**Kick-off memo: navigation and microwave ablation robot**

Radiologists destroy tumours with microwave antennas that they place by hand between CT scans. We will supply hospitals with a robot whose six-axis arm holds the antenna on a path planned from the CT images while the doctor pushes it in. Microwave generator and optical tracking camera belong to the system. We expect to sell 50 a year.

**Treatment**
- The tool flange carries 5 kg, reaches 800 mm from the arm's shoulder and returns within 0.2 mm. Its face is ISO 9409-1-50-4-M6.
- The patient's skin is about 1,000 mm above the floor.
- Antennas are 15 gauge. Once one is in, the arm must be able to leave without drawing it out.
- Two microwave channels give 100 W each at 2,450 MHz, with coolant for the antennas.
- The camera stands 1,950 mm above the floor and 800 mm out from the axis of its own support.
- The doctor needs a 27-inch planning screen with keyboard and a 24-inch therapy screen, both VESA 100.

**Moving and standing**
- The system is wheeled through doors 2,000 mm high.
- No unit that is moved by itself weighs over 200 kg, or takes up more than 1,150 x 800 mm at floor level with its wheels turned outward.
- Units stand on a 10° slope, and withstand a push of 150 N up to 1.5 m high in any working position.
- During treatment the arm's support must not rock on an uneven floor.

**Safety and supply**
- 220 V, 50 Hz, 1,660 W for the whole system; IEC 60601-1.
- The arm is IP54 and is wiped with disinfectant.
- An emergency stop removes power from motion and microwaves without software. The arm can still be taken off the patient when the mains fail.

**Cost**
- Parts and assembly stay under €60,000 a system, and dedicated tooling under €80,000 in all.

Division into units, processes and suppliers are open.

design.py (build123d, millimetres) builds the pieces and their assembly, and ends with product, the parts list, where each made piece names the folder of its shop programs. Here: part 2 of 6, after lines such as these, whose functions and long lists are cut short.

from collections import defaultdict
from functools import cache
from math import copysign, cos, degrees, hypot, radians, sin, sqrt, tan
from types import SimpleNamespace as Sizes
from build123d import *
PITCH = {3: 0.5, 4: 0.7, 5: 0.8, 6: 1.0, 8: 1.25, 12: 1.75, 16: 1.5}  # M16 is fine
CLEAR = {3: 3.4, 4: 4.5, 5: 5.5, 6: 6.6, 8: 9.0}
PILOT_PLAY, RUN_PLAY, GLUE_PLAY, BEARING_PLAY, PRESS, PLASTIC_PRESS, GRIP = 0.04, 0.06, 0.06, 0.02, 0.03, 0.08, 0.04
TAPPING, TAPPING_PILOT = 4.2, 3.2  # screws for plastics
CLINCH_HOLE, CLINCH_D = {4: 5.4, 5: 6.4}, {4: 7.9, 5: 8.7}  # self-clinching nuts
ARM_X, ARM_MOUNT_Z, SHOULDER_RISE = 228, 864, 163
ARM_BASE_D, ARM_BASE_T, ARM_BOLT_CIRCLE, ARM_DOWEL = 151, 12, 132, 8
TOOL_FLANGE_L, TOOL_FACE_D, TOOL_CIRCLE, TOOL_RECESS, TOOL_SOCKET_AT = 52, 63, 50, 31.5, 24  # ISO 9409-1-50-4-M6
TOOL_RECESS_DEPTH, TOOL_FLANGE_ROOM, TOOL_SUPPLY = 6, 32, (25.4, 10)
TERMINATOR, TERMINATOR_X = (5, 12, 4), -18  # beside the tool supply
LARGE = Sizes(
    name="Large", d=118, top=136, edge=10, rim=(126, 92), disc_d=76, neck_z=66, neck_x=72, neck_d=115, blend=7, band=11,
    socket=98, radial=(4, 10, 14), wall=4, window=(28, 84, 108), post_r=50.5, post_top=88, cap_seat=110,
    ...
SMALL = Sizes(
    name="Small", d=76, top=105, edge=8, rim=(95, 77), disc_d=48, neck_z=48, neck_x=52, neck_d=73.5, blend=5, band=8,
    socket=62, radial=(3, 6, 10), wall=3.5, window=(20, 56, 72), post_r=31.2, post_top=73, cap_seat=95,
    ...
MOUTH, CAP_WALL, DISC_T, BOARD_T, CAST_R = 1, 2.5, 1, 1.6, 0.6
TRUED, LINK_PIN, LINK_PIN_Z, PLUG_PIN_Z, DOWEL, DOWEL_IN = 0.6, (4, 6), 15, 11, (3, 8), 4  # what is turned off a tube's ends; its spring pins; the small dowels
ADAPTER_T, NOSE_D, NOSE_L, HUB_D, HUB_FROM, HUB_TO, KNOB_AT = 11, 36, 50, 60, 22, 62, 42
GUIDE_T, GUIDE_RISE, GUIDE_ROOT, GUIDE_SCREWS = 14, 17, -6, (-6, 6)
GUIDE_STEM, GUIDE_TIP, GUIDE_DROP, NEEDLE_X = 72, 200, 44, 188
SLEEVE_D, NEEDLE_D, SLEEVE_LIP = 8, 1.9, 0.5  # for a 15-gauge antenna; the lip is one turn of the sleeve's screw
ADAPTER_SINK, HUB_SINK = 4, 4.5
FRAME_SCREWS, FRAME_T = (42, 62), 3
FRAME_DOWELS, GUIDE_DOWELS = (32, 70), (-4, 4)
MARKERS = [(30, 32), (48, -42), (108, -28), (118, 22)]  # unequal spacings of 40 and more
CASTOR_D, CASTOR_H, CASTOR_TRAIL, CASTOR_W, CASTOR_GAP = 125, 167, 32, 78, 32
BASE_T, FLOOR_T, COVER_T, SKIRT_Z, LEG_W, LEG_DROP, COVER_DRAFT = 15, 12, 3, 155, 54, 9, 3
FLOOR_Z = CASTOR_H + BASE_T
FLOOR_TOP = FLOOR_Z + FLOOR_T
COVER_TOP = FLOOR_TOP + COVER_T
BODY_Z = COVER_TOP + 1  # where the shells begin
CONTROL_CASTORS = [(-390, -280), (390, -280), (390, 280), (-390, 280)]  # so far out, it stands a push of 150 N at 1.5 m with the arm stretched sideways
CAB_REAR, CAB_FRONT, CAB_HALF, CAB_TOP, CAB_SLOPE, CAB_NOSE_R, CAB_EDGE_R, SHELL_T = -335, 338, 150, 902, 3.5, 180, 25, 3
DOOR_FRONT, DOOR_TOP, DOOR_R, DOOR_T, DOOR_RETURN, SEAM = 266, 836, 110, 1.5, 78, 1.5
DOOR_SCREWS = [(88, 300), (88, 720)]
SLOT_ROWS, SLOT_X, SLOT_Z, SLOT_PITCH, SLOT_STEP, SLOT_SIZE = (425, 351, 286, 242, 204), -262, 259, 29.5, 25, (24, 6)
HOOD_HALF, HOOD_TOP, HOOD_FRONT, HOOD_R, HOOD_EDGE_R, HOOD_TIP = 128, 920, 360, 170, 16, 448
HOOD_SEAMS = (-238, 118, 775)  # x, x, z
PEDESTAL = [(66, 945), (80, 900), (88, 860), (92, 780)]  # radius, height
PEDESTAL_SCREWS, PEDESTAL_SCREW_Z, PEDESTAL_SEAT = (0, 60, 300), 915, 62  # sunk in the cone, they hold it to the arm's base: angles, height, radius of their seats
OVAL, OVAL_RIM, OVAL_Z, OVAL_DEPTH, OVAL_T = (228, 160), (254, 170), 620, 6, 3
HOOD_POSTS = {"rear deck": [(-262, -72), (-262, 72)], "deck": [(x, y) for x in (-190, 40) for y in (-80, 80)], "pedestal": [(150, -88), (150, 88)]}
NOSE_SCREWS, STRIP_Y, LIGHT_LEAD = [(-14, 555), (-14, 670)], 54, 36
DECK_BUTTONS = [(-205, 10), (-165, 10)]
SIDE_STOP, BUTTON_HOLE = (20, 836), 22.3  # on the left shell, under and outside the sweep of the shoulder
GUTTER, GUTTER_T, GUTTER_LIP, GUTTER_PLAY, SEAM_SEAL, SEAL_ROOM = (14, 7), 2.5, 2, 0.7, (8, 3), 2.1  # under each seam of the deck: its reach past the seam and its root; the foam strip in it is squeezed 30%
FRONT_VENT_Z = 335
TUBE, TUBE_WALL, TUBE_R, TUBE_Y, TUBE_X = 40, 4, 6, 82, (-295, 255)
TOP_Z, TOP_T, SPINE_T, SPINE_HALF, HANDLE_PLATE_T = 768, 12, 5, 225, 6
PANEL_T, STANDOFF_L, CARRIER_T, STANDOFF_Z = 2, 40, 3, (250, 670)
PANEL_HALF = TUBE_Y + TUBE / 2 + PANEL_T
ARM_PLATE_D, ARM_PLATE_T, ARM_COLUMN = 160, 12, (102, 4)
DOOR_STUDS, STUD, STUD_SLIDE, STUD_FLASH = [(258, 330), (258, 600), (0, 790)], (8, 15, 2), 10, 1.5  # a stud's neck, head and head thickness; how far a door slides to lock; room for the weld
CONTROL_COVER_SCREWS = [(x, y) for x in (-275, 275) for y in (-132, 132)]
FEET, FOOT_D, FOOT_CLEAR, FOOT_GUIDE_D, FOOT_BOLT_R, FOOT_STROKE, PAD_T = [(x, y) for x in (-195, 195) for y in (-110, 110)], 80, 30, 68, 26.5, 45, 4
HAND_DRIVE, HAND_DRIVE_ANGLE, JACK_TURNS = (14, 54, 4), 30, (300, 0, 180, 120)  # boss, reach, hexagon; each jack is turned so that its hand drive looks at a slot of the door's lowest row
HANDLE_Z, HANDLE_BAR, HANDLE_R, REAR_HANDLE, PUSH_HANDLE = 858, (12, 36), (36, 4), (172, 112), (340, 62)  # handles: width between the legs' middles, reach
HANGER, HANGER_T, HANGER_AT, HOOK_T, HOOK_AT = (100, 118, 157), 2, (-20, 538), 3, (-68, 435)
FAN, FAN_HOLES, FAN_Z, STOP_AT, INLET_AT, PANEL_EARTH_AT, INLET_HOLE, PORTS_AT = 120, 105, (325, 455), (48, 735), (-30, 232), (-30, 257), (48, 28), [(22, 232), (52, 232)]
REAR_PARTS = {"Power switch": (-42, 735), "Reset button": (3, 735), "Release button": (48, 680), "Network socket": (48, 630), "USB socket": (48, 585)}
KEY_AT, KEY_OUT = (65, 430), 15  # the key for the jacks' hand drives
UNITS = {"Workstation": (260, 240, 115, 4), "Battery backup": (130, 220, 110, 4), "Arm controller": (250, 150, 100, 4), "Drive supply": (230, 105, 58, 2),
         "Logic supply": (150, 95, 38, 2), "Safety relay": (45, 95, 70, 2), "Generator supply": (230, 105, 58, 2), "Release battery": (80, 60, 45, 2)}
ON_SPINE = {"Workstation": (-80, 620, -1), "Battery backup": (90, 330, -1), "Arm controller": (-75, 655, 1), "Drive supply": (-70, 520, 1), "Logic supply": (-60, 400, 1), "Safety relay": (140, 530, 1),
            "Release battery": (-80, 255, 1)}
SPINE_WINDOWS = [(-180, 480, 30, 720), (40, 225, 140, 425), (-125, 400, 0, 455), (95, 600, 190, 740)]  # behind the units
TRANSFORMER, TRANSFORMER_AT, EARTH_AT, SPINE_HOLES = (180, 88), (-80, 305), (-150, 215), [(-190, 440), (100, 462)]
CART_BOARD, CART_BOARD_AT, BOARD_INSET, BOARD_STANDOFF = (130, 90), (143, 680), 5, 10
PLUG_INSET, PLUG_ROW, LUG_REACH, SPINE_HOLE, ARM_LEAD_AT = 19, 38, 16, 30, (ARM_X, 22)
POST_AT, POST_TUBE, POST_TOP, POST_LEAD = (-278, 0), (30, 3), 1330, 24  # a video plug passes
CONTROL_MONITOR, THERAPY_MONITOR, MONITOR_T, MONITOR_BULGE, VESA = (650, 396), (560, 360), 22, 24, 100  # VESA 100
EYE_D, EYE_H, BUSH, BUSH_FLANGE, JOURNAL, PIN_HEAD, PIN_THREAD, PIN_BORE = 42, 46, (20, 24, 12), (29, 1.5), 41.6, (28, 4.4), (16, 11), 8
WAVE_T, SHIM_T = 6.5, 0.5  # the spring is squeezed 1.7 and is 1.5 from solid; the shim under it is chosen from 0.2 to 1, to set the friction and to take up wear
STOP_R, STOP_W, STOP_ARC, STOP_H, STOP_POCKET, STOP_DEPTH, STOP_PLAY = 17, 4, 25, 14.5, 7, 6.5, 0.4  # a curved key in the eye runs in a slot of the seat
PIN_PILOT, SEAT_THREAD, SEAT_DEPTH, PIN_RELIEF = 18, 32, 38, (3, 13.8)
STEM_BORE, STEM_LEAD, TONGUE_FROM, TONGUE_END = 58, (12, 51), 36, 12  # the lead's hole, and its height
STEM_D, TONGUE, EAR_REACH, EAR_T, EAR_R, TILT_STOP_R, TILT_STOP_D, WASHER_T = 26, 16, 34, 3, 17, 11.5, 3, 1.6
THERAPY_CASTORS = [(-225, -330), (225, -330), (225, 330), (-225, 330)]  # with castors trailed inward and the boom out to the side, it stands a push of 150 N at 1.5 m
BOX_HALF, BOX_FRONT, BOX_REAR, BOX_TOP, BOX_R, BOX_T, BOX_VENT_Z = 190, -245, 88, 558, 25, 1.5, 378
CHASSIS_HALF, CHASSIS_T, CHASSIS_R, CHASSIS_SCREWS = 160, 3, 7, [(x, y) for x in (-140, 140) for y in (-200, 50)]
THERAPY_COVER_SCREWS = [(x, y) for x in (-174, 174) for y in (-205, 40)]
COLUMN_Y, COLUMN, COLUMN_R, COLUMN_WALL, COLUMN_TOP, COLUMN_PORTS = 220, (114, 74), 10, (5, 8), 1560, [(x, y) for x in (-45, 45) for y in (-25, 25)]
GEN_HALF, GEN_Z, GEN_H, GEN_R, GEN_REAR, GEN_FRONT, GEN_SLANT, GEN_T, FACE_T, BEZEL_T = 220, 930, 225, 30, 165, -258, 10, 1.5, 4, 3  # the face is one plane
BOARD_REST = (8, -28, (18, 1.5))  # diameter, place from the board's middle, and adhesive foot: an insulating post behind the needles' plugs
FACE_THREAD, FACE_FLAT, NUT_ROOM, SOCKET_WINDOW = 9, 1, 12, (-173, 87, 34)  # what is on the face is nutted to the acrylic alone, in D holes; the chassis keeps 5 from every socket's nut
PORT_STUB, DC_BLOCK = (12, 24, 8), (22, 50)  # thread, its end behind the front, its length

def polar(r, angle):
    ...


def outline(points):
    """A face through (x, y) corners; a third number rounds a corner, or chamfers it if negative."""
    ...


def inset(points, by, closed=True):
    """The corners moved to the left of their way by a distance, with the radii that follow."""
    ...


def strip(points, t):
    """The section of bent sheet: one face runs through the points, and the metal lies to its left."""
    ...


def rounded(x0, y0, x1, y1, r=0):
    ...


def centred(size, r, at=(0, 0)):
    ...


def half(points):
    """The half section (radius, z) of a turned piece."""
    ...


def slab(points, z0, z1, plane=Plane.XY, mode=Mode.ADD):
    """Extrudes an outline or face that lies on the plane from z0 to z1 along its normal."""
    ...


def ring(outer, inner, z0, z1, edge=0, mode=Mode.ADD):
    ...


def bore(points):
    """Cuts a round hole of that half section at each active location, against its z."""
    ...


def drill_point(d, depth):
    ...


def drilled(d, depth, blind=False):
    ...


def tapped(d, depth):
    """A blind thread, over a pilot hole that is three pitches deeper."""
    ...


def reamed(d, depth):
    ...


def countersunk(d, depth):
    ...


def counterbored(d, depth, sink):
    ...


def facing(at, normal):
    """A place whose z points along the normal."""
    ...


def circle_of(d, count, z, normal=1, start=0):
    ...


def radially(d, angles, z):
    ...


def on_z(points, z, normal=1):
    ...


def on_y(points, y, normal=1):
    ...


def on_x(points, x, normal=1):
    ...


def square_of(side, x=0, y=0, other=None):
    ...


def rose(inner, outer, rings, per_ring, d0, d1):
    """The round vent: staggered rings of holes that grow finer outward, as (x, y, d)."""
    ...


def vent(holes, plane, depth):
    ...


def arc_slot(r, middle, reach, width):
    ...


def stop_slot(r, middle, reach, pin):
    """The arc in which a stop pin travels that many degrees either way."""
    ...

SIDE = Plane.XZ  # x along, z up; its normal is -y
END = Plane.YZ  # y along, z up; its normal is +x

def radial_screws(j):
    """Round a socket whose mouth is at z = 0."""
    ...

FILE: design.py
@cache
def make_tool_flange():
    j, face = SMALL, -TOOL_FLANGE_L
    with BuildPart() as flange:
        revolve(half([(0, -TOOL_FLANGE_ROOM), (26, -TOOL_FLANGE_ROOM), (26, -j.band - 0.5), (j.socket / 2, -j.band - 0.5), (j.socket / 2, 0, -0.5), (j.neck_d / 2, 0), (j.neck_d / 2, -j.band - 0.3), (j.d / 2, -j.band - 0.3, -0.6), (j.d / 2, -38, -2.5),
                      (TOOL_FACE_D / 2, -38), (TOOL_FACE_D / 2, face, -0.8), (TOOL_RECESS / 2, face, -0.5), (TOOL_RECESS / 2, face + TOOL_RECESS_DEPTH), (0, face + TOOL_RECESS_DEPTH)]), Axis.Z)
        with Locations(*radial_screws(j)):
            countersunk(3, 6.5)
        with Locations(*circle_of(TOOL_CIRCLE, 4, face, -1, 45)):
            tapped(6, 11)
        with Locations(*circle_of(TOOL_CIRCLE, 1, face, -1)):
            reamed(6, 7)
        with Locations(*radially(j.d, [0], -TOOL_SOCKET_AT)):
            drilled(8, 13)
    return flange.part


@cache
def make_tool_socket():
    with BuildPart() as socket:
        revolve(half([(0, -11), (4, -11), (4, 0), (10, 0), (10, 8, 2), (0, 8)]), Axis.Z)
    return socket.part


@cache
def make_tool_supply():
    """The bought converter in the tool flange."""
    with BuildPart() as supply:
        slab(centred(TOOL_SUPPLY[:1] * 2, 1), 0, TOOL_SUPPLY[1])
    return supply.part


@cache
def make_bus_terminator():
    """The bought resistor at the far end of the arm's CAN bus."""
    with BuildPart() as terminator:
        slab(centred(TERMINATOR[:2], 1), 0, TERMINATOR[2])
    return terminator.part


# ================================================================ the needle guide; z runs out from the tool flange, x is up
@cache
def make_tool_adapter():
    pilot, nose = (TOOL_RECESS - PILOT_PLAY) / 2, (NOSE_D - RUN_PLAY) / 2
    with BuildPart() as adapter:
        revolve(half([(0, -4), (pilot, -4, -0.5), (pilot, 0), (TOOL_FACE_D / 2, 0, -0.5), (TOOL_FACE_D / 2, ADAPTER_T, -0.5), (nose, ADAPTER_T), (nose, NOSE_L, -1), (0, NOSE_L)]), Axis.Z)
        with Locations(*circle_of(TOOL_CIRCLE, 4, ADAPTER_T, 1, 45)):
            counterbored(6, ADAPTER_T, ADAPTER_SINK)
        with Locations(*circle_of(TOOL_CIRCLE, 1, ADAPTER_T)):
            drilled(6.1, ADAPTER_T)
        with Locations(*radially(NOSE_D, [0], KNOB_AT)):
            drilled(6.2, 2, blind=True)  # the upper hand screw drops in here and clocks the guide
    return adapter.part


@cache
def make_guide_hub():
    with BuildPart() as hub:
        revolve(half([(0, NOSE_L), (NOSE_D / 2, NOSE_L), (NOSE_D / 2, HUB_FROM, -1), (HUB_D / 2, HUB_FROM, -3), (HUB_D / 2, HUB_TO, -9), (0, HUB_TO)]), Axis.Z)
        with Locations(*radially(HUB_D, (0, 90), KNOB_AT)):
            drilled(6, 12.5)
        with Locations(*on_z([(GUIDE_ROOT + x, 0) for x in GUIDE_SCREWS], NOSE_L, -1)):
            counterbored(4, HUB_TO - NOSE_L, HUB_SINK)
        with Locations(*on_z([(GUIDE_ROOT, y) for y in GUIDE_DOWELS], HUB_TO)):
            reamed(DOWEL[0], DOWEL_IN)
    return hub.part


GUIDE_ROOT_FACE = Rot(0, GUIDE_RISE, 0)
GUIDE_TOP, GUIDE_HEEL = 9, 13  # the heel keeps 2 of wall under the lower screw
# The screw holds the sleeve in a round seat. With the screw one turn out, sleeve and needle pass the lip and leave by this mouth, sideways, while the arm stands still.
SLEEVE_MOUTH = [(NEEDLE_X + x0, NEEDLE_X + SLEEVE_D / 2 + SLEEVE_LIP + 0.1, depth) for x0, depth in ((SLEEVE_LIP - SLEEVE_D / 2, 0), (1.6, 3.8))]  # from, to, depth past the axis


@cache
def make_guide_arm():
    """Stem, angled finger and sleeve holder; x runs along the stem, z along the needle."""
    lean, low = tan(radians(GUIDE_RISE)), -GUIDE_DROP
    with BuildPart() as arm:
        slab([(-GUIDE_HEEL * lean, -GUIDE_HEEL), (14, -GUIDE_HEEL, 12), (36, -7, 30), (GUIDE_STEM - 4, -7, 12), (NEEDLE_X - 12, low - 6, 6), (GUIDE_TIP, low - 6, 1.5), (GUIDE_TIP, low + 6, 1.5), (NEEDLE_X - 16, low + 6, 8),
              (GUIDE_STEM + 2, GUIDE_TOP, 6), (22, GUIDE_TOP, 30), (12 * lean, 12)], -GUIDE_T / 2, GUIDE_T / 2, SIDE)
        with Locations(*[GUIDE_ROOT_FACE * at for at in on_x([(0, z) for z in GUIDE_SCREWS], 0, -1)]):
            tapped(4, 10)
        with Locations(*on_z([(x, 0) for x in FRAME_SCREWS], GUIDE_TOP)):
            tapped(3, 7)
        with Locations(*[GUIDE_ROOT_FACE * at for at in on_x([(y, 0) for y in GUIDE_DOWELS], 0, -1)]):
            reamed(DOWEL[0] + BEARING_PLAY, DOWEL[1] - DOWEL_IN + 0.5)
        with Locations(*on_z([(x, 0) for x in FRAME_DOWELS], GUIDE_TOP)):
            reamed(DOWEL[0], DOWEL[1] - FRAME_T)
        with Locations((NEEDLE_X, 0, low + 6)):
            drilled(SLEEVE_D, 12)
        for x0, x1, depth in SLEEVE_MOUTH:
            slab(rounded(x0, low - 7, x1, low + 7), -depth, GUIDE_T, SIDE, Mode.SUBTRACT)
        with Locations(*on_x([(0, low)], GUIDE_TIP)):
            drilled(3, GUIDE_TIP - NEEDLE_X - 3)
    return arm.part


@cache
def make_guide_sleeve():
    body = (SLEEVE_D - RUN_PLAY) / 2
    with BuildPart() as sleeve:
        revolve(half([(NEEDLE_D / 2, -15), (body, -15, -0.8), (body, 0), (6, 0), (6, 3, -0.5), (NEEDLE_D / 2, 3)]), Axis.Z)
    return sleeve.part


@cache
def make_marker_frame():
    """Holes for four posts in a cross-braced frame."""
    with BuildPart() as frame:
        with BuildSketch() as plan:
            bars = [*zip(MARKERS, MARKERS[1:] + MARKERS[:1]), *zip(MARKERS[:2], MARKERS[2:]), ((FRAME_DOWELS[0], 0), (FRAME_DOWELS[1] + 4, 0))]
            for a, b in bars:
                SlotCenterPoint(((a[0] + b[0]) / 2, (a[1] + b[1]) / 2), b, 9)
        extrude(amount=FRAME_T)
        with Locations(*on_z(MARKERS, FRAME_T)):
            drilled(3, FRAME_T)
        with Locations(*on_z([(x, 0) for x in FRAME_SCREWS], FRAME_T)):
            drilled(CLEAR[3], FRAME_T)
        with Locations(*on_z([(x, 0) for x in FRAME_DOWELS], FRAME_T)):
            drilled(DOWEL[0] + BEARING_PLAY, FRAME_T)
    return frame.part


@cache
def make_marker():
    """A reflective ball of 11.5 on its M3 post."""
    with BuildPart() as marker:
        revolve(half([(0, -FRAME_T), (1.5, -FRAME_T), (1.5, 0), (3.5, 0), (3.5, 2), (2, 3), (2, 9), (0, 9)]), Axis.Z)
        with Locations((0, 0, 12)):
            Sphere(11.5 / 2)
    return marker.part


# ================================================================ bases, castors and floor feet
def leg(castor, angle, x=None, y=None):
    """The two corners of a leg's tip, in the order of an anticlockwise outline, and where its edges meet the lines at x and y."""
    along, across = Vector(*polar(1, angle)), Vector(*polar(LEG_W / 2, angle + 90))
    right, left = (Vector(*castor) + across * side for side in (-1, 1))
    tips = [(*tuple(p + along * (LEG_W / 2))[:2], LEG_W / 2 - 3) for p in (right, left)]
    at_x, at_y = (right, left) if angle > 0 else (left, right)
    return tips, (x, at_x.Y + (x - at_x.X) * tan(radians(angle))), (at_y.X + (y - at_y.Y) / tan(radians(angle)), y)


def both_sides(points):
    return points + [(-x, *rest) for x, *rest in points[::-1]]


def base_outline(cart):
    if cart == "Control":
        tips, end, side = leg(CONTROL_CASTORS[2], 59, 350, 160)
        quarter = [(*end, 100), *tips, (*side, 60)]
        return both_sides([(x, -y, r) for x, y, r in quarter[::-1]] + quarter)
    front, side, nose = leg(THERAPY_CASTORS[1], -62, 199, -256)
    rear, waist, tail = leg(THERAPY_CASTORS[2], 45, 125, 292)
    return both_sides([(*nose, 30), *front, (*side, 50), (199, 112, 30), (*waist, 24), *rear, (*tail, 60)])


CASTORS = {"Control": CONTROL_CASTORS, "Therapy": THERAPY_CASTORS}
COVER_SCREWS = {"Control": CONTROL_COVER_SCREWS, "Therapy": THERAPY_COVER_SCREWS}
FOOT_BOLTS = [(x + u, y + v) for (x, y), turn in zip(FEET, JACK_TURNS) for u, v in (polar(FOOT_BOLT_R, turn + 90 + 120 * k) for k in range(3))]
COLUMN_BOLTS = [(x, COLUMN_Y + y) for x, y in COLUMN_PORTS]
FLOOR_BOLTS = [(-110, -120), (110, -120)]


@cache
def make_base_plate(cart):
    with BuildPart() as plate:
        slab(inset(base_outline(cart), 10), CASTOR_H, FLOOR_Z)
        with Locations(*on_z(CASTORS[cart], FLOOR_Z)):
            drilled(12, BASE_T)
        if cart == "Control":
            with Locations(*on_z(FEET, FLOOR_Z)):  # the plate has no windows: its weight holds the cart against a push
                drilled(26, BASE_T)
            with Locations(*on_z(FOOT_BOLTS, FLOOR_Z)):
                drilled(CLEAR[6], BASE_T)
        else:
            slab(rounded(-120, -60, 120, 50, 30), CASTOR_H, FLOOR_Z, mode=Mode.SUBTRACT)
            with Locations(*on_z(COLUMN_BOLTS + FLOOR_BOLTS, FLOOR_Z)):
                drilled(CLEAR[8], BASE_T)
    return plate.part


@cache
def cover_skin(cart, wall=0, low=SKIRT_Z):
    """Flat under the cabinet, and falling away along the legs."""
    tip, top = hypot(*CASTORS[cart][0]) + LEG_W / 2, COVER_TOP - wall
    flat = tip - 112
    fall = (tip - flat) ** 2 / (2 * LEG_DROP)
    with BuildPart() as skin:
        extrude(Pos(0, 0, low) * outline(inset(base_outline(cart), wall - (SKIRT_Z - low) * tan(radians(COVER_DRAFT)))), top + 5 - low, dir=(0, 0, 1), taper=COVER_DRAFT)
        knee = flat + (fall - wall) * tan(radians(6))
        revolve(half([(0, low - 1), (tip + 60, low - 1), (tip + 60, top - (tip + 60 - knee) * tan(radians(12))), (knee, top, fall - wall), (0, top)]), Axis.Z, mode=Mode.INTERSECT)
        walls = [f for f in skin.faces() if abs(f.normal_at().Z) < 0.2]
        fillet([e for f in walls for e in f.edges() if e.bounding_box().min.Z > low + 10], 8 - wall)
    return skin.part


@cache
def make_base_cover(cart):
    with BuildPart() as cover:
        add(cover_skin(cart))
        add(cover_skin(cart, COVER_T, SKIRT_Z - 2), mode=Mode.SUBTRACT)
        with BuildSketch(Plane.XY.offset(COVER_TOP)):
            if cart == "Control":
                add(outline(rounded(CAB_REAR + 0.5, -117, 311, 117, 8)))
                for at, turn in zip(FEET, JACK_TURNS):
                    with Locations(Pos(*at) * Rot(0, 0, turn + HAND_DRIVE_ANGLE)):
                        Circle(35)
                        RectangleRounded(HAND_DRIVE[1] + 3, HAND_DRIVE[0] + 6, 5, align=(Align.MIN, Align.CENTER))
            else:
                add(outline(rounded(-CHASSIS_HALF - 2, -222, CHASSIS_HALF + 2, BOX_REAR + CHASSIS_T + 1.5, 5)))
                add(outline(rounded(-COLUMN[0] / 2 - 2, COLUMN_Y - COLUMN[1] / 2 - 2, COLUMN[0] / 2 + 2, COLUMN_Y + COLUMN[1] / 2 + 2, 8)))
        extrude(amount=-COVER_T - 1, mode=Mode.SUBTRACT)
        with Locations(*on_z(COVER_SCREWS[cart], COVER_TOP)):
            drilled(5.5, COVER_T + 1)
    return cover.part


@cache
def make_castor_stem():
    with BuildPart() as stem:
        revolve(half([(0, 124), (11, 124), (11, 128), (8, 128), (8, 148), (20, 148, -1), (20, CASTOR_H, -1), (6, CASTOR_H), (6, CASTOR_H + 14, -1), (0, CASTOR_H + 14)]), Axis.Z)
    return stem.part


AXLE = Pos(CASTOR_TRAIL, 0, CASTOR_D / 2) * Rot(90, 0, 0)


@cache
def make_castor_fork():
    hub, top = CASTOR_D / 2, CASTOR_D - 2
    with BuildPart() as fork:
        slab([(-21, top), (-21, hub - 12, 14), (CASTOR_TRAIL + 30, hub - 26, 20), (CASTOR_TRAIL + 60, hub, 10), (CASTOR_TRAIL + 52, top, 50)], 0.1 - CASTOR_GAP / 2, CASTOR_GAP / 2 - 0.1, SIDE)
        slab([(CASTOR_TRAIL + 45, 72), (CASTOR_TRAIL + 82, 76, 2), (CASTOR_TRAIL + 82, 83, 2), (CASTOR_TRAIL + 45, 92)], -14, 14, SIDE)  # brake pedal
        ring(42, 0, top, 148, 1)
        revolve(half([(0, 123.9), (11.1, 123.9), (11.1, 128.1), (8.05, 128.1), (8.05, 148), (0, 148)]), Axis.Z, mode=Mode.SUBTRACT)
        with Locations(AXLE):
            Cylinder(6.05, CASTOR_W, mode=Mode.SUBTRACT)
    return fork.part


@cache
def make_castor_wheels():
    r, out, gap = CASTOR_D / 2, CASTOR_W / 2, CASTOR_GAP / 2
    side = [(6, gap), (r, gap, 4), (r, out - 2, 6), (r - 9, out - 2), (r - 10, out - 3.5), (r - 11, out - 2), (19, out), (18, out - 1), (17, out), (0, out)]
    with BuildPart() as wheels:
        revolve(half([(x, -z, *rest) for x, z, *rest in side[::-1]] + side), Axis.Z)
    return wheels.part


FOOT_FLOOR, FOOT_SINK, FOOT_GUIDE_Z, FOOT_GUIDE_BORE, FOOT_TOP = FOOT_CLEAR + PAD_T + 12, 8.5, 70, 38, CASTOR_H - 2


@cache
def make_foot():
    low = FOOT_CLEAR + PAD_T
    with BuildPart() as foot:
        revolve(half([(0, low), (FOOT_D / 2, low, 4), (FOOT_D / 2, FOOT_TOP, -0.5), (FOOT_GUIDE_D / 2, FOOT_TOP, -1), (FOOT_GUIDE_D / 2, FOOT_GUIDE_Z - 4), (25, FOOT_GUIDE_Z - 4), (25, FOOT_FLOOR), (0, FOOT_FLOOR)]), Axis.Z)
        with Locations(facing((0, 0, low), (0, 0, -1))):
            counterbored(8, FOOT_FLOOR - low, FOOT_SINK)
    return foot.part


@cache
def make_foot_guide():
    with BuildPart() as guide:
        ring(FOOT_GUIDE_D - 0.15, FOOT_GUIDE_BORE, FOOT_GUIDE_Z, CASTOR_H, -1)
        with Locations(*circle_of(2 * FOOT_BOLT_R, 3, CASTOR_H, 1, 90)):
            tapped(6, 16)
    return guide.part


JACK_FLANGE, JACK_PISTON = 6, FLOOR_TOP + 70


@cache
def make_jack_case():
    """The bought screw jack: flange, tube, and motor in line. A key in the hand drive raises the foot without power, 2 a turn."""
    low, z = JACK_PISTON - FOOT_STROKE, FLOOR_TOP
    with BuildPart() as case:
        revolve(half([(10.05, z), (32, z), (32, z + JACK_FLANGE), (19, z + JACK_FLANGE), (19, z + 130), (20.5, z + 130), (20.5, z + 250, 4), (0, z + 250), (0, JACK_PISTON + 10), (14.05, JACK_PISTON + 10), (14.05, low), (10.05, low)]), Axis.Z)
        with Locations(*circle_of(2 * FOOT_BOLT_R, 3, z + JACK_FLANGE, 1, 90)):
            drilled(CLEAR[6], JACK_FLANGE)
        boss, reach, hexagon = HAND_DRIVE
        mouth = Plane(radially(2 * reach, [HAND_DRIVE_ANGLE], SLOT_Z)[0])
        with BuildSketch(mouth):
            Circle(boss / 2)
        extrude(amount=16 - reach)
        with BuildSketch(mouth):
            RegularPolygon(hexagon / 2, 6, major_radius=False)
        extrude(amount=-12, mode=Mode.SUBTRACT)
        with Locations(mouth):
            bore([(boss / 2 - 1, 0), (0, -boss / 2)])
    return case.part


@cache
def make_foot_key():
    """The bought driver for the jacks' hand drives; it hangs by its grip."""
    with BuildPart() as key:
        revolve(half([(0, 0), (9, 0, 2), (11, 90, 6), (0, 90)]), Axis.Z)
        with BuildSketch():
            RegularPolygon(HAND_DRIVE[2] / 2, 6, major_radius=False)
        extrude(amount=-150)
    return key.part


@cache
def make_key_holder():
    """Bought; its back lies on z = 0, and y is up."""
    with BuildPart() as holder:
        slab(rounded(-10, -30, 10, 0, 2), 0, KEY_OUT + 8)
        with Locations(*on_y([(0, KEY_OUT)], 0)):
            drilled(5.5, 30)
    return holder.part


@cache
def make_jack_rod():
    with BuildPart() as rod:
        revolve(half([(0, FOOT_FLOOR), (10, FOOT_FLOOR), (10, JACK_PISTON), (14, JACK_PISTON), (14, JACK_PISTON + 10), (0, JACK_PISTON + 10)]), Axis.Z)
        with Locations(facing((0, 0, FOOT_FLOOR), (0, 0, -1))):
            drilled(8, 18)
    return rod.part


# ================================================================ the control cart's frame, all welded
TUBES = [(x, y) for x in TUBE_X for y in (-TUBE_Y, TUBE_Y)]
TOP_FACE, HANDLE_SEAT = TOP_Z + TOP_T, CAB_REAR + PANEL_T + HANDLE_PLATE_T
POST_SCREWS = [polar(27, 120 * k) for k in range(3)]
ALL_HOOD_POSTS = [p for posts in HOOD_POSTS.values() for p in posts]


@cache
def make_frame_floor():
    with BuildPart() as floor:
        slab(rounded(-325, -148, 320, 148, 25), FLOOR_Z, FLOOR_TOP)
        for points, d in ((FEET, 26), (FOOT_BOLTS, CLEAR[6]), (CONTROL_COVER_SCREWS, 4), (TUBES, 12)):
            with Locations(*on_z(points, FLOOR_TOP)):
                drilled(d, FLOOR_T)
    return floor.part


@cache
def make_frame_tube():
    with BuildPart() as tube:
        slab(centred((TUBE, TUBE), TUBE_R), FLOOR_TOP, TOP_Z)
        slab(inset(centred((TUBE, TUBE), TUBE_R), TUBE_WALL), FLOOR_TOP, TOP_Z, mode=Mode.SUBTRACT)
        with Locations(*on_y([(0, z) for z in STANDOFF_Z], TUBE / 2)):
            drilled(4, TUBE_WALL)
    return tube.part


@cache
def make_top_plate():
    rear = CAB_REAR + PANEL_T
    with BuildPart() as plate:
        slab([(rear, -98), (rear + 10, -98), (rear + 10, -111, 3), (285, -111, 10), (285, 111, 10), (rear + 10, 111, 3), (rear + 10, 98), (rear, 98)], TOP_Z, TOP_FACE)
        for y in (14, -68):
            slab(rounded(-150, y, 60, y + 54, 15), TOP_Z, TOP_FACE, mode=Mode.SUBTRACT)  # the plate is whole under the deck's seams and buttons
        for points, d in (([ARM_LEAD_AT], SPINE_HOLE), ([POST_AT], POST_LEAD), (ALL_HOOD_POSTS, 5), ([(POST_AT[0] + x, y) for x, y in POST_SCREWS], 6)):
            with Locations(*on_z(points, TOP_FACE)):
                drilled(d, TOP_T)
    return plate.part


def unit_screws(name):
    length, height, _, count = UNITS[name]
    return square_of(length + 14, other=height - 30) if count == 4 else [(-length / 2 - 7, 0), (length / 2 + 7, 0)]


def handle_screws(handle, z):
    return square_of(handle[0], 0, z, 20)


def plug_spots(rows, size):
    """Where each plug stands on a board, by its name."""
    return {name: ((size[0] - 2 * PLUG_INSET) * (k / (len(row) - 1) - 0.5), side * PLUG_ROW) for row, side in zip(rows, (-1, 1)) for k, name in enumerate(row) if name}


def board_screws(size):
    return square_of(size[0] - 2 * BOARD_INSET, other=size[1] - 2 * BOARD_INSET)


def moved(points, by):
    return [(x + by[0], y + by[1]) for x, y in points]


@cache
def make_spine():
    """The upright plate that stiffens the frame and carries the electrics on both sides."""
    with BuildPart() as spine:
        slab(rounded(-SPINE_HALF, FLOOR_TOP, SPINE_HALF, TOP_Z), -SPINE_T / 2, SPINE_T / 2, SIDE)
        for window in SPINE_WINDOWS:
            slab(rounded(*window, 20), -SPINE_T, SPINE_T, SIDE, Mode.SUBTRACT)
        units = [p for name, at in ON_SPINE.items() for p in moved(unit_screws(name), at)]
        for points, d in ((units + [EARTH_AT], 4), (moved(board_screws(CART_BOARD), CART_BOARD_AT), 3), ([TRANSFORMER_AT], CLEAR[8]), (SPINE_HOLES, SPINE_HOLE)):
            with Locations(*on_y(points, SPINE_T / 2)):
                drilled(d, SPINE_T)
    return spine.part


@cache
def make_arm_column():
    with BuildPart() as column:
        ring(ARM_COLUMN[0], ARM_COLUMN[0] - 2 * ARM_COLUMN[1], TOP_FACE, ARM_MOUNT_Z - ARM_PLATE_T)
    return column.part


@cache
def make_arm_plate():
    with BuildPart() as plate:
        ring(ARM_PLATE_D, 50, ARM_MOUNT_Z - ARM_PLATE_T, ARM_MOUNT_Z)
        with Locations(*circle_of(ARM_BOLT_CIRCLE, 4, ARM_MOUNT_Z, 1, 45), *circle_of(ARM_BOLT_CIRCLE, 2, ARM_MOUNT_Z, 1, 90)):
            drilled(8, ARM_PLATE_T)
    return plate.part


@cache
def make_handle_plate():
    with BuildPart() as plate:
        slab([(-97, TOP_FACE), (97, TOP_FACE), (97, 880, 5), (-97, 880, 5)], CAB_REAR + PANEL_T, HANDLE_SEAT, END)
        with Locations(*on_x(handle_screws(REAR_HANDLE, HANDLE_Z), HANDLE_SEAT)):
            drilled(CLEAR[6], HANDLE_PLATE_T)
    return plate.part


# ================================================================ the control cart's covers
def top_line(x, at_rear):
    return at_rear - (x - CAB_REAR) * tan(radians(CAB_SLOPE))


def side_view(top, front, nose_r, low, rear_r=30):
    return [(CAB_REAR, low), (front, low), (front, top_line(front, top), nose_r), (CAB_REAR, top, rear_r)]

def door_view(grown=0, rear=CAB_REAR - 20):
    return inset([(rear, BODY_Z - 60), (DOOR_FRONT, BODY_Z - 60), (DOOR_FRONT, top_line(DOOR_FRONT, DOOR_TOP), DOOR_R), (rear, top_line(rear, DOOR_TOP))], -grown)


SHELL_FROM, SHELL_DRAFT = PANEL_HALF + 0.5, 3


@cache
def shell_skin(side, wall=0, past=0):
    view = inset(side_view(CAB_TOP, CAB_FRONT, CAB_NOSE_R, BODY_Z - 40), wall - past * tan(radians(SHELL_DRAFT)))
    with BuildPart() as skin:
        extrude(Pos(0, side * (SHELL_FROM - past), 0) * (SIDE * outline(view)), CAB_HALF - wall - SHELL_FROM + past, dir=(0, side, 0), taper=SHELL_DRAFT)
        crown = skin.faces().sort_by(Axis((0, 0, 0), (0, side, 0)))[-1]
        fillet([e for e in crown.edges() if e.center().Z > BODY_Z], CAB_EDGE_R - wall)
    return skin.part


@cache
def make_side_shell(side):
    with BuildPart() as shell:
        add(shell_skin(side))
        add(shell_skin(side, SHELL_T, 2), mode=Mode.SUBTRACT)
        split(bisect_by=Plane.XY.offset(BODY_Z), keep=Keep.TOP)
        slab(door_view(SEAM), -2 * CAB_HALF, 2 * CAB_HALF, SIDE, Mode.SUBTRACT)
        if side > 0:
            with Locations(*on_y([SIDE_STOP], CAB_HALF + 1)):
                drilled(BUTTON_HOLE, SHELL_T + 2)
    return shell.part


CARRIER_Y = PANEL_HALF + STANDOFF_L
DOOR_Y = CARRIER_Y + CARRIER_T
STANDOFFS = [(x, z) for x in TUBE_X for z in STANDOFF_Z]


def door_slots():
    length, height = SLOT_SIZE
    for k, row in enumerate(SLOT_ROWS):
        for i in range(int(row / SLOT_PITCH) + 1):
            if (long := min(length, row - i * SLOT_PITCH)) > height:
                x, z = SLOT_X + i * SLOT_PITCH, SLOT_Z + k * SLOT_STEP
                yield outline(rounded(x, z - height / 2, x + long, z + height / 2, height / 2))


@cache
def make_door(side):
    with BuildPart() as door:
        slab(strip([(CAB_REAR, DOOR_RETURN), (CAB_REAR, DOOR_Y, CAB_EDGE_R - DOOR_T), (DOOR_FRONT, DOOR_Y)], DOOR_T), BODY_Z, DOOR_TOP)
        start, foot, nose, crown = door_view(rear=CAB_REAR + CAB_EDGE_R + 5)
        slab([foot, nose, crown, (CAB_REAR - 20, crown[1]), (CAB_REAR - 20, start[1])], -2 * CAB_HALF, 0, SIDE, Mode.INTERSECT)  # level across the bend
        extrude(list(SIDE * slot for slot in door_slots()), 2 * CAB_HALF, dir=(0, 1, 0), mode=Mode.SUBTRACT)
        with Locations(*on_x(DOOR_SCREWS, CAB_REAR)):
            drilled(5.5, DOOR_T + 1)
        if side < 0:
            mirror(about=Plane.XZ, mode=Mode.REPLACE)
    return door.part


@cache
def make_carrier(side):
    """Bonded into the shell."""
    outer = inset(side_view(CAB_TOP, CAB_FRONT, CAB_NOSE_R, BODY_Z), CAB_EDGE_R + 3)
    (rear, _, _), (front, _, _), low = outer[0], outer[1], BODY_Z + 12
    with BuildPart() as carrier:
        slab([(rear, low, 3), (rear + 30, low, 3), (rear + 30, 790, 25), (235, 762, 90), (235, low, 3), (front, low, 3), outer[2], (*outer[3][:2], 4)], -DOOR_Y, -CARRIER_Y, SIDE)
        with Locations(*on_y(STANDOFFS, DOOR_Y)):
            countersunk(4, CARRIER_T)
        for x, z in DOOR_STUDS:  # keyholes
            slab(centred((STUD_SLIDE + STUD[0] + 2 * STUD_FLASH, STUD[0] + 2 * STUD_FLASH), STUD[0] / 2 + STUD_FLASH, (x - STUD_SLIDE / 2, z)), -DOOR_Y, -CARRIER_Y, SIDE, Mode.SUBTRACT)
        with Locations(*on_y(moved(DOOR_STUDS, (-STUD_SLIDE, 0)), DOOR_Y)):
            drilled(STUD[1] + 1.5, CARRIER_T)
        if side < 0:
            mirror(about=Plane.XZ, mode=Mode.REPLACE)
        else:
            with Locations(*on_y([SIDE_STOP], DOOR_Y)):
                drilled(BUTTON_HOLE, CARRIER_T)
    return carrier.part


@cache
def make_door_stud():
    """Stud-welded inside a door. It hooks behind the carrier, and the screws at the rear keep it there.."""
    neck, head, under_head = STUD[0] / 2, STUD[1] / 2, CARRIER_T + 0.4
    with BuildPart() as stud:
        revolve(half([(0, 0), (neck, 0), (neck, under_head), (head, under_head, -0.8), (head, under_head + STUD[2], -0.5), (0, under_head + STUD[2])]), Axis.Z)
    return stud.part


def end_panel(face, way, tube, top):
    """A channel whose flanges lie on two frame tubes; way is 1 at the front."""
    end = tube - way * 14
    slab(strip([(end, -way * PANEL_HALF), (face, -way * PANEL_HALF, 2 * PANEL_T), (face, way * PANEL_HALF, 2 * PANEL_T), (end, way * PANEL_HALF)], PANEL_T), BODY_Z + 6, top)


FRONT_ROSE, FAN_ROSE, BOX_ROSE = rose(36, 92, 8, 26, 4.5, 2.5), rose(24, 52, 4, 18, 6, 7), rose(38, 108, 9, 28, 4.5, 2)
HANGER_SCREWS = [(-25, 40), (25, 40)]
HOOK_SCREWS = [(0, -11), (0, 11)]
INLET_SCREWS = [(-31, 0), (31, 0)]
REAR_NUTS = [(side * y, z) for y, z in DOOR_SCREWS for side in (-1, 1)] + moved(HANGER_SCREWS, HANGER_AT) + moved(HOOK_SCREWS, HOOK_AT) + moved(INLET_SCREWS, INLET_AT)


@cache
def make_front_panel():
    with BuildPart() as panel:
        end_panel(CAB_FRONT, 1, TUBE_X[1], 686)
        vent(FRONT_ROSE, Plane((CAB_FRONT, 0, FRONT_VENT_Z), x_dir=(0, 1, 0), z_dir=(1, 0, 0)), 4)
        with Locations(*on_x(NOSE_SCREWS, CAB_FRONT)):
            drilled(CLEAR[4], PANEL_T)
        with Locations(*on_x([(LIGHT_LEAD, OVAL_Z)], CAB_FRONT)):
            drilled(8, PANEL_T)
        with Locations(*on_y([(TUBE_X[1], z) for z in STANDOFF_Z], PANEL_HALF)):
            drilled(CLEAR[4], 2 * PANEL_HALF)
    return panel.part


@cache
def make_rear_panel():
    inside = CAB_REAR + PANEL_T
    with BuildPart() as panel:
        end_panel(CAB_REAR, -1, TUBE_X[0], 885)
        for side in (-1, 1):  # the flanges end below the top plate
            slab(rounded(CAB_REAR - 1, side * (PANEL_HALF - 0.5) - 5, 0, side * (PANEL_HALF - 0.5) + 5), TOP_Z - 30, 900, mode=Mode.SUBTRACT)
        for z in FAN_Z:
            vent(FAN_ROSE, Plane((CAB_REAR, 0, z), x_dir=(0, 1, 0), z_dir=(1, 0, 0)), 4)
        fans = [p for z in FAN_Z for p in square_of(FAN_HOLES, 0, z)[::3]]
        for points, d in ((REAR_NUTS + [PANEL_EARTH_AT], CLINCH_HOLE[4]), (fans, CLEAR[4]), (handle_screws(REAR_HANDLE, HANDLE_Z), CLEAR[6]), ([STOP_AT, *REAR_PARTS.values()], BUTTON_HOLE), (PORTS_AT, 16.2)):
            with Locations(*on_x(points, inside)):
                drilled(d, PANEL_T)
        slab(centred(INLET_HOLE, 2, INLET_AT), CAB_REAR, inside, END, Mode.SUBTRACT)
        with Locations(*on_y([(TUBE_X[0], z) for z in STANDOFF_Z], PANEL_HALF)):
            drilled(CLEAR[4], 2 * PANEL_HALF)
    return panel.part


@cache
def hood_skin(wall=0):
    """The raised band that runs from the rear over the deck and down the front, with the arm's pedestal."""
    with BuildPart() as skin:
        slab(inset(side_view(HOOD_TOP, HOOD_FRONT, HOOD_R, HOOD_TIP - 50, 24), wall), -HOOD_HALF + wall, HOOD_HALF - wall, SIDE)
        slab(inset([(-HOOD_HALF, HOOD_TIP, HOOD_HALF), (HOOD_HALF, HOOD_TIP, HOOD_HALF), (HOOD_HALF, 2 * HOOD_TOP), (-HOOD_HALF, 2 * HOOD_TOP)], wall), 2 * CAB_REAR, 2 * HOOD_FRONT, END, Mode.INTERSECT)
        crown = [f for f in skin.faces() if abs(f.normal_at().Y) < 1e-6 and f.normal_at().Z > -1e-6]
        fillet([e for f in crown for e in f.edges() if e.bounding_box().size.Y < HOOD_HALF * 2 - 2 * wall - 1 or e.center().Z < HOOD_TIP + HOOD_HALF], HOOD_EDGE_R - wall)
        rows = [(r - wall, z) for r, z in PEDESTAL[::-1]]
        with BuildSketch(Plane.XZ.shift_origin((ARM_X, 0, 0)), mode=Mode.PRIVATE) as cone:
            with BuildLine():
                Spline(*rows)
                Polyline(rows[-1], (0, rows[-1][1]), (0, rows[0][1]), rows[0])
            make_face()
        revolve(cone.sketch, Axis((ARM_X, 0, 0), (0, 0, 1)))
        if not wall:
            fillet([e for e in skin.edges(Select.NEW) if e.geom_type == GeomType.BSPLINE and e.bounding_box().size.Y > 1], 16)
    return skin.part


@cache
def hood():
    """Hollow, and fitted to the shells' shoulders."""
    with BuildPart() as part:
        add(hood_skin())
        add(hood_skin(SHELL_T), mode=Mode.SUBTRACT)
        body = side_view(CAB_TOP, CAB_FRONT, CAB_NOSE_R, 0)
        slab([(CAB_REAR - 9, 0), (CAB_FRONT + 0.3, 0), (CAB_FRONT + 0.3, body[2][1] + 0.3, CAB_NOSE_R), (CAB_REAR, CAB_TOP + 0.3, 30), (CAB_REAR, 872), (CAB_REAR - 9, 872)], -CAB_HALF, CAB_HALF, SIDE, Mode.SUBTRACT)
        slab(rounded(CAB_REAR - 1, -CAB_HALF, CAB_REAR + 9, CAB_HALF), 860, 886, mode=Mode.SUBTRACT)
    return part.part


def hood_piece(name, x0, x1, z0):
    add(hood())
    slab(rounded(x0, -CAB_HALF, x1, CAB_HALF), z0, 2 * HOOD_TOP, mode=Mode.INTERSECT)
    for x, y in HOOD_POSTS[name]:
        with Locations((x, y, TOP_FACE)):
            add(Solid.make_cone(6, 9, top_line(x, HOOD_TOP) - SHELL_T / 2 - TOP_FACE))
    with Locations(*on_z(HOOD_POSTS[name], TOP_FACE, -1)):
        drilled(TAPPING_PILOT, 18)


def arch(outer, inner):
    """The section of the hood between two depths under its skin."""
    low, side = CAB_TOP - HOOD_TOP + 0.5, HOOD_HALF - outer
    return strip([(side, low), (side, -outer, HOOD_EDGE_R - outer), (-side, -outer, HOOD_EDGE_R - outer), (-side, low)], inner - outer)


def at_seam(k):
    """On the deck, at its rear seam or its front one; x points under the middle piece."""
    return on_deck(HOOD_SEAMS[k], 0) * Rot(0, 0, 180 * k)


def gutter(k):
    """A lap under the middle piece. It carries the foam strip, and its lip leads what gets past that out onto the shells' shoulders.."""
    (reach, root), floor, across = GUTTER, SHELL_T + SEAL_ROOM, Plane(at_seam(k) * Location(END))
    slab(arch(SHELL_T / 2, floor + GUTTER_T), -root, -1.5, across)
    slab(arch(floor, floor + GUTTER_T), -1.5, reach, across)
    slab(arch(SHELL_T + GUTTER_PLAY, floor), reach - GUTTER_LIP, reach, across)


@cache
def make_seam_seal():
    floor = SHELL_T + SEAL_ROOM
    with BuildPart() as seal:
        slab(arch(floor - SEAM_SEAL[1], floor), 2, 2 + SEAM_SEAL[0], END)
    return seal.part


@cache
def make_rear_deck():
    deck = top_line(POST_AT[0], HOOD_TOP)
    with BuildPart() as part:
        hood_piece("rear deck", CAB_REAR - 1, HOOD_SEAMS[0] - 0.3, TOP_FACE)
        gutter(0)
        with Locations((*POST_AT, deck)):
            add(Solid.revolve(half([(0, -1.5 - SHELL_T), (34, -1.5 - SHELL_T), (34, 3), (24, 14, 25), (19, 34, 2), (0, 34)]), 360, Axis.Z))
        with Locations((*POST_AT, deck + 34)):
            drilled(POST_TUBE[0] + 0.8, 45)
    return part.part


def on_deck(x, y):
    return Pos(x, y, top_line(x, HOOD_TOP)) * Rot(0, CAB_SLOPE, 0)


@cache
def make_deck():
    with BuildPart() as part:
        hood_piece("deck", HOOD_SEAMS[0] + 0.3, HOOD_SEAMS[1], TOP_FACE)
        with Locations(*[on_deck(x, y) for x, y in DECK_BUTTONS]):
            drilled(BUTTON_HOLE, SHELL_T + 1)
    return part.part


def pedestal_screws():
    return [Pos(ARM_X, 0) * at for at in radially(2 * PEDESTAL_SEAT, PEDESTAL_SCREWS, PEDESTAL_SCREW_Z)]


@cache
def make_pedestal():
    with BuildPart() as part:
        hood_piece("pedestal", HOOD_SEAMS[1], 2 * HOOD_FRONT, HOOD_SEAMS[2])
        gutter(1)
        with Locations((ARM_X, 0, PEDESTAL[0][1])):
            add(Solid.revolve(half([(LARGE.neck_d / 2 + 0.75, -3), (PEDESTAL[0][0] - 1, -3), (PEDESTAL[0][0] - 1, 0), (LARGE.neck_d / 2 + 0.75, 0)]), 360, Axis.Z))
        with BuildPart():
            with Locations(*pedestal_screws()):
                Cylinder(5.5, 40)
            add(hood_skin(SHELL_T / 2), mode=Mode.INTERSECT)
            add(Solid.make_cylinder(LARGE.neck_d / 2 + 0.1, 40, Plane((ARM_X, 0, PEDESTAL_SCREW_Z - 20))), mode=Mode.SUBTRACT)
        with Locations(*[at * Pos(0, 0, 20) for at in pedestal_screws()]):
            counterbored(3, 26, 20)
    return part.part


def oval(size, grown=0):
    height, width = size[0] / 2 + grown, size[1] / 2 + grown
    return rounded(-width, OVAL_Z - height, width, OVAL_Z + height, width)


OVAL_FLOOR = HOOD_FRONT - OVAL_DEPTH


@cache
def make_nose():
    with BuildPart() as nose:
        add(hood())
        slab(rounded(0, -CAB_HALF, 2 * HOOD_FRONT, CAB_HALF), 0, HOOD_SEAMS[2], mode=Mode.INTERSECT)
        slab(oval(OVAL_RIM, 3.3), OVAL_FLOOR - SHELL_T, HOOD_FRONT + 1, END)
        slab(oval(OVAL_RIM, 0.3), OVAL_FLOOR, HOOD_FRONT + 1, END, Mode.SUBTRACT)
        for y, z in NOSE_SCREWS:
            add(Solid.make_cylinder(8, OVAL_FLOOR - CAB_FRONT, Plane((CAB_FRONT, y, z), z_dir=(1, 0, 0))))
        with Locations(*on_x(NOSE_SCREWS, CAB_FRONT, -1)):
            drilled(TAPPING_PILOT, 13)
        with Locations(*on_x([(LIGHT_LEAD, OVAL_Z)], OVAL_FLOOR)):
            drilled(8, SHELL_T)
    return nose.part


@cache
def make_light_rim():
    with BuildPart() as rim:
        slab(oval(OVAL_RIM), OVAL_FLOOR, HOOD_FRONT, END)
        slab(oval(OVAL, -12), OVAL_FLOOR, HOOD_FRONT, END, Mode.SUBTRACT)
    return rim.part


@cache
def make_oval_panel():
    with BuildPart() as panel:
        slab(oval(OVAL), HOOD_FRONT, HOOD_FRONT + OVAL_T, END)
    return panel.part


@cache
def make_light_strip():
    with BuildPart() as part:
        Box(10, 80, 2.5, align=(Align.CENTER, Align.CENTER, Align.MIN))
    return part.part


def handle_path(size):
    """The corners of a handle's middle line."""
    x, z = size[0] / 2, size[1] - HANDLE_BAR[0] / 2
    return [(x, 0, 0), (x, 0, z), (-x, 0, z), (-x, 0, 0)]


@cache
def make_handle(size):
    """A U of flat bar; its ends stand on z = 0, and it is as high as y."""
    t, height = HANDLE_BAR
    middle = [(x, z, HANDLE_R[0] * bool(z)) for x, _, z in handle_path(size)]
    with BuildPart() as handle:
        slab(strip(inset(middle, -t / 2, closed=False), t), -height / 2, height / 2, SIDE)
        fillet([e for e in handle.edges() if abs(e.center().Y) > height / 2 - 1e-6 and e.bounding_box().max.Z > 1], HANDLE_R[1])
        with Locations(*on_z(handle_screws(size, 0), 0, -1)):
            tapped(6, 15)
    return handle.part


@cache
def make_pedal_hanger():
    """A pocket for the foot switch; its back lies on z = 0, and y is up."""
    width, reach, height = HANGER
    with BuildPart() as hanger:
        slab(strip([(height, reach), (0, reach, 5), (0, 0, 5), (55, 0)], HANGER_T), -width / 2, width / 2, END)
        with Locations(*on_z(HANGER_SCREWS, HANGER_T)):
            drilled(CLEAR[4], HANGER_T)
        with Locations(*on_z(HANGER_SCREWS, reach)):
            drilled(12, HANGER_T)  # for the driver
    return hanger.part


@cache
def make_foot_switch():
    width, reach, height = HANGER
    with BuildPart() as pedal:
        slab([(2, 8, 4), (height - 3, 8, 10), (height - 3, reach - 20, 25), (2, reach - 4, 4)], 8 - width / 2, width / 2 - 8, END)
        slab([(30, 20, 5), (height, 20), (height, reach - 30), (30, reach - 18, 5)], 14 - width / 2, width / 2 - 14, END, Mode.SUBTRACT)
        slab([(30, 19), (height - 15, 19), (height - 15, 38, 4), (30, 26)], 18 - width / 2, width / 2 - 18, END)
    return pedal.part


HOOK_W, HOOK_R, HOOK_PATH = 18, 6, both_sides([(-66, 68), (-28, 68), (-28, HOOK_T / 2)])  # flat bar: width, bends, middle line


@cache
def make_cable_hook():
    with BuildPart() as hook:
        middle = [(y, z, HOOK_R * (0 < k < len(HOOK_PATH) - 1)) for k, (y, z) in enumerate(HOOK_PATH)]
        slab(strip(inset(middle, -HOOK_T / 2, closed=False), HOOK_T), -HOOK_W / 2, HOOK_W / 2, END)
        with Locations(*on_z(HOOK_SCREWS, HOOK_T)):
            drilled(CLEAR[4], HOOK_T)
    return hook.part


# ================================================================ bought electrics; each stands on z = 0
@cache
def make_unit(name):
    length, height, depth, _ = UNITS[name]
    with BuildPart() as unit:
        slab(rounded(-length / 2, -height / 2, length / 2, height / 2, 3), 0, depth)
        slab(rounded(-length / 2 - 14, 4 - height / 2, length / 2 + 14, height / 2 - 4, 3), 0, 2)
        with Locations(*on_z(unit_screws(name), 2)):
            drilled(CLEAR[4], 2)
        with BuildSketch(Plane.XY.offset(depth)):
            with GridLocations(0, height / 8, 1, 6):
                Rectangle(0.8 * length, height / 16)
        extrude(amount=-2, mode=Mode.SUBTRACT)
    return unit.part


@cache
def make_transformer():
    with BuildPart() as toroid:
        revolve(half([(4.5, 0), (TRANSFORMER[0] / 2, 0, 14), (TRANSFORMER[0] / 2, TRANSFORMER[1], 14), (30, TRANSFORMER[1], 6), (24, 24), (4.5, 24)]), Axis.Z)
    return toroid.part


@cache
def make_fan():
    with BuildPart() as fan:
        slab(rounded(-FAN / 2, -FAN / 2, FAN / 2, FAN / 2, 6), 0, 25)
        ring(FAN - 6, 42, 0, 25, mode=Mode.SUBTRACT)
        with BuildSketch():
            with PolarLocations(39, 7):
                Rectangle(40, 9)
        extrude(amount=6)
        with Locations(*on_z(square_of(FAN_HOLES), 25)):
            drilled(4, 25)
    return fan.part


@cache
def make_inlet():
    """IEC 60320 C14, with filter, fuses and switch"""
    with BuildPart() as inlet:
        slab(rounded(-37, -16, 37, 16, 4), 0, 3)
        slab(rounded(0.3 - INLET_HOLE[0] / 2, 0.3 - INLET_HOLE[1] / 2, INLET_HOLE[0] / 2 - 0.3, INLET_HOLE[1] / 2 - 0.3, 2), -45, 0)
        slab([(-20, -9, 2), (4, -9, 2), (4, 8, -5), (-20, 8, -5)], -14, 3, mode=Mode.SUBTRACT)
        slab(rounded(9, -9, 20, 9, 1), 3, 6)
        with Locations(*on_z(INLET_SCREWS, 3)):
            drilled(CLEAR[4], 3)
    return inlet.part


@cache
def make_panel_part(hole, head, height, panel, mouth=0):
    """A button, knob or socket that its own ring nut holds in a panel of that thickness."""
    with BuildPart() as part:
        revolve(half([(0, -panel - 22), (hole / 2, -panel - 22), (hole / 2, 0), (head / 2, 0), (head / 2, height, min(0.4 * height, 0.2 * head)), (0, height)]), Axis.Z)
        if mouth:
            ring(mouth, mouth / 4, -4, height, mode=Mode.SUBTRACT)
    return part.part


@cache
def d_section(d, play=0):
    """A thread with its flat, or the hole for it."""
    with BuildSketch(mode=Mode.PRIVATE) as section:
        Circle((d + play) / 2)
        with Locations((0, d - FACE_FLAT + play / 2)):
            Rectangle(d, d, mode=Mode.SUBTRACT)
    return section.sketch.face()


@cache
def make_face_part(hole, head, height, mouth=0, body=None):
    """A knob, button or socket of the generator's face, for a panel of 6 at most."""
    d, depth = body or (hole - 2 * FACE_FLAT, FACE_T + CHASSIS_T + 22)
    with BuildPart() as part:
        revolve(half([(0, -depth), (d / 2, -depth), (d / 2, 0), (head / 2, 0), (head / 2, height, min(0.4 * height, 0.2 * head) / (1 + bool(mouth))), (0, height)]), Axis.Z)
        slab(d_section(hole), -FACE_THREAD, 0)
        if mouth:
            ring(mouth, mouth / 4, 0.5, height, mode=Mode.SUBTRACT)
    return part.part


@cache
def make_board_rest():
    d, _, (foot, t) = BOARD_REST
    with BuildPart() as rest:
        slab(centred((foot, foot), 2), 0, t)
        ring(d, 0, t, BOARD_STANDOFF)
    return rest.part


@cache
def make_dc_block():
    """Bought. It breaks core and screen of the coax, so that port and antenna float."""
    with BuildPart() as block:
        ring(DC_BLOCK[0], 0, 0, DC_BLOCK[1], -1)
        with Locations(under()):
            drilled(PORT_STUB[0], PORT_STUB[2])
    return block.part


@cache
def make_lug():
    with BuildPart() as lug:
        slab([(4.5, -4.5, 4), (4.5, 4.5, 4), (-4, 4.5), (-8, 2), (-LUG_REACH, 2), (-LUG_REACH, -2), (-8, -2), (-4, -4.5)], 0, 0.8)
        slab(rounded(-LUG_REACH, -2, -8, 2), 0.8, 4)
        Hole(2.15)
    return lug.part


@cache
def make_ring_nut(hole):
    with BuildPart() as nut:
        with BuildSketch():
            RegularPolygon(hole / 2 + 1.5, 6, major_radius=False)
            Circle(hole / 2, mode=Mode.SUBTRACT)
        extrude(amount=3)
    return nut.part


@cache
def make_square_board(size):
    with BuildPart() as board:
        slab(rounded(-size[0] / 2, -size[1] / 2, size[0] / 2, size[1] / 2, 3), 0, BOARD_T)
        with Locations(*on_z(board_screws(size), BOARD_T)):
            drilled(3.2, BOARD_T)
    return board.part


# ================================================================ pivots that are set by hand
# A pivot's frame stands on its seat, with z toward the eye. The pin is fitted and screwed into the seat, and its wave spring presses the eye's two bushes.
EYE_FROM = BUSH_FLANGE[1]
EYE_FLOOR = JOURNAL - WAVE_T - SHIM_T - BUSH_FLANGE[1]
EYE_MOUTH = BUSH_FLANGE[0] + 1
SEAT_CORE = PIN_THREAD[0] - PITCH[16]


def eye(stop, depth=EYE_H):
    """Bores an eye at each active location, which is on its face toward the seat."""
    floor, wide = EYE_FLOOR - EYE_FROM, EYE_MOUTH / 2
    bore([(BUSH[1] / 2, 0), (BUSH[1] / 2, -floor), (wide, -floor), (wide, -depth), (0, -depth)])
    add(Solid.extrude(arc_slot(STOP_R, -stop, STOP_ARC, STOP_W + 0.1), (0, 0, -STOP_POCKET)), mode=Mode.SUBTRACT)


def seat(middle, reach):
    """The stop slot of a seat at each active location."""
    add(Solid.extrude(stop_slot(STOP_R, middle, reach + STOP_ARC, STOP_W), (0, 0, -STOP_DEPTH)), mode=Mode.SUBTRACT)


def seat_thread(depth=SEAT_DEPTH):
    bore([(BUSH[0] / 2, 0), (BUSH[0] / 2, -PIN_PILOT), (PIN_THREAD[0] / 2, -PIN_PILOT), (PIN_THREAD[0] / 2, -SEAT_THREAD), (SEAT_CORE / 2, -SEAT_THREAD), *drill_point(SEAT_CORE, depth)])


def under(x=0, y=0, z=0):
    return Pos(x, y, z) * Rot(180, 0, 0)


@cache
def make_pivot_pin():
    """Hardened. Its journal reaches nearly a diameter into the seat, so that the thread's relief carries no bending."""
    journal, thread, length, relief = (BUSH[0] - BEARING_PLAY) / 2, PIN_THREAD[0] / 2, PIN_PILOT + PIN_THREAD[1], PIN_PILOT + PIN_RELIEF[0]
    with BuildPart() as pin:
        revolve(half([(PIN_BORE / 2, -length), (thread, -length, -1.1), (thread, -relief), (PIN_RELIEF[1] / 2, -relief), (PIN_RELIEF[1] / 2, -PIN_PILOT), (journal, -PIN_PILOT, -0.3), (journal, JOURNAL), (PIN_HEAD[0] / 2, JOURNAL),
                      (PIN_HEAD[0] / 2, JOURNAL + PIN_HEAD[1], -0.5), (PIN_BORE / 2, JOURNAL + PIN_HEAD[1])]), Axis.Z)
        with Locations(*circle_of(21, 2, JOURNAL + PIN_HEAD[1])):
            drilled(3.5, 2.5, blind=True)  # for the pin spanner
    return pin.part


@cache
def make_stop_key():
    with BuildPart() as key:
        slab(arc_slot(STOP_R, 0, STOP_ARC, STOP_W), 0, STOP_H)
    return key.part


@cache
def make_bush():
    inner, outer, flange = (BUSH[0] + 0.1) / 2, (BUSH[1] + PLASTIC_PRESS) / 2, BUSH_FLANGE[1]  # the bore closes by 0.06 when it is pressed in
    with BuildPart() as bush:
        revolve(half([(inner, 0, -0.3), (BUSH_FLANGE[0] / 2, 0), (BUSH_FLANGE[0] / 2, flange), (outer, flange), (outer, BUSH[2], -0.5), (inner, BUSH[2])]), Axis.Z)
    return bush.part


@cache
def make_stem(length, reach):
    """Stands on a swivel and ends in the tongue of a tilt joint; the seat is at z = 0, looking down."""
    with BuildPart() as stem:
        revolve(half([(0, 0), (EYE_D / 2, 0, -0.5), (EYE_D / 2, 10), (STEM_D / 2, 36), (STEM_D / 2, length + TONGUE_END, -1), (2, length + TONGUE_END), (0, length + TONGUE_END - 3.5)]), Axis.Z)
        for side in (-1, 1):
            slab(rounded(-STEM_D, side * (TONGUE / 2 + 5) - 5, STEM_D, side * (TONGUE / 2 + 5) + 5), length - TONGUE_FROM, length + TONGUE_END, mode=Mode.SUBTRACT)
        with Locations(under()):
            seat_thread()
            drilled(PIN_BORE, STEM_BORE, blind=True)
            seat(0, reach)
        with Locations(*on_x([(0, STEM_LEAD[1])], -STEM_D / 2, -1)):
            drilled(STEM_LEAD[0], STEM_D / 2, blind=True)
        for z, d in ((length, 8.1), (length - TILT_STOP_R, TILT_STOP_D + 0.1)):
            with Locations(*on_y([(0, z)], TONGUE / 2)):
                drilled(d, TONGUE)
    return stem.part


EAR_Y = TONGUE / 2 + WASHER_T


def tilt_ear(holes, stop, tilts):
    """An angle whose web turns on the tongue; its foot carries the monitor or tracker. It serves both sides."""
    wide, high = max(y for y, z in holes) + 9, max(z for y, z in holes) + 9
    with BuildPart() as ear:
        slab(strip([(-EAR_R, EAR_Y), (EAR_REACH, EAR_Y, 2 * EAR_T), (EAR_REACH, wide)], EAR_T), -high, high)
        slab([(-EAR_R, -EAR_R, EAR_R - 3), (10, -EAR_R), (EAR_REACH - 9, -high), (EAR_REACH, -high), (EAR_REACH, high), (EAR_REACH - 9, high), (10, EAR_R), (-EAR_R, EAR_R, EAR_R - 3)], -wide, 0, SIDE, Mode.INTERSECT)
        with Locations(*on_y([(0, 0)], EAR_Y + EAR_T)):
            drilled(8.2, EAR_T)
        for side in (-1, 1):
            slab(stop_slot(TILT_STOP_R, side * (stop + sum(tilts) / 2), (tilts[1] - tilts[0]) / 2, TILT_STOP_D), -wide, 0, SIDE, Mode.SUBTRACT)
        with Locations(*on_x(holes, EAR_REACH)):
            drilled(CLEAR[4], EAR_T)
    return ear.part


VESA_HOLES = square_of(VESA)
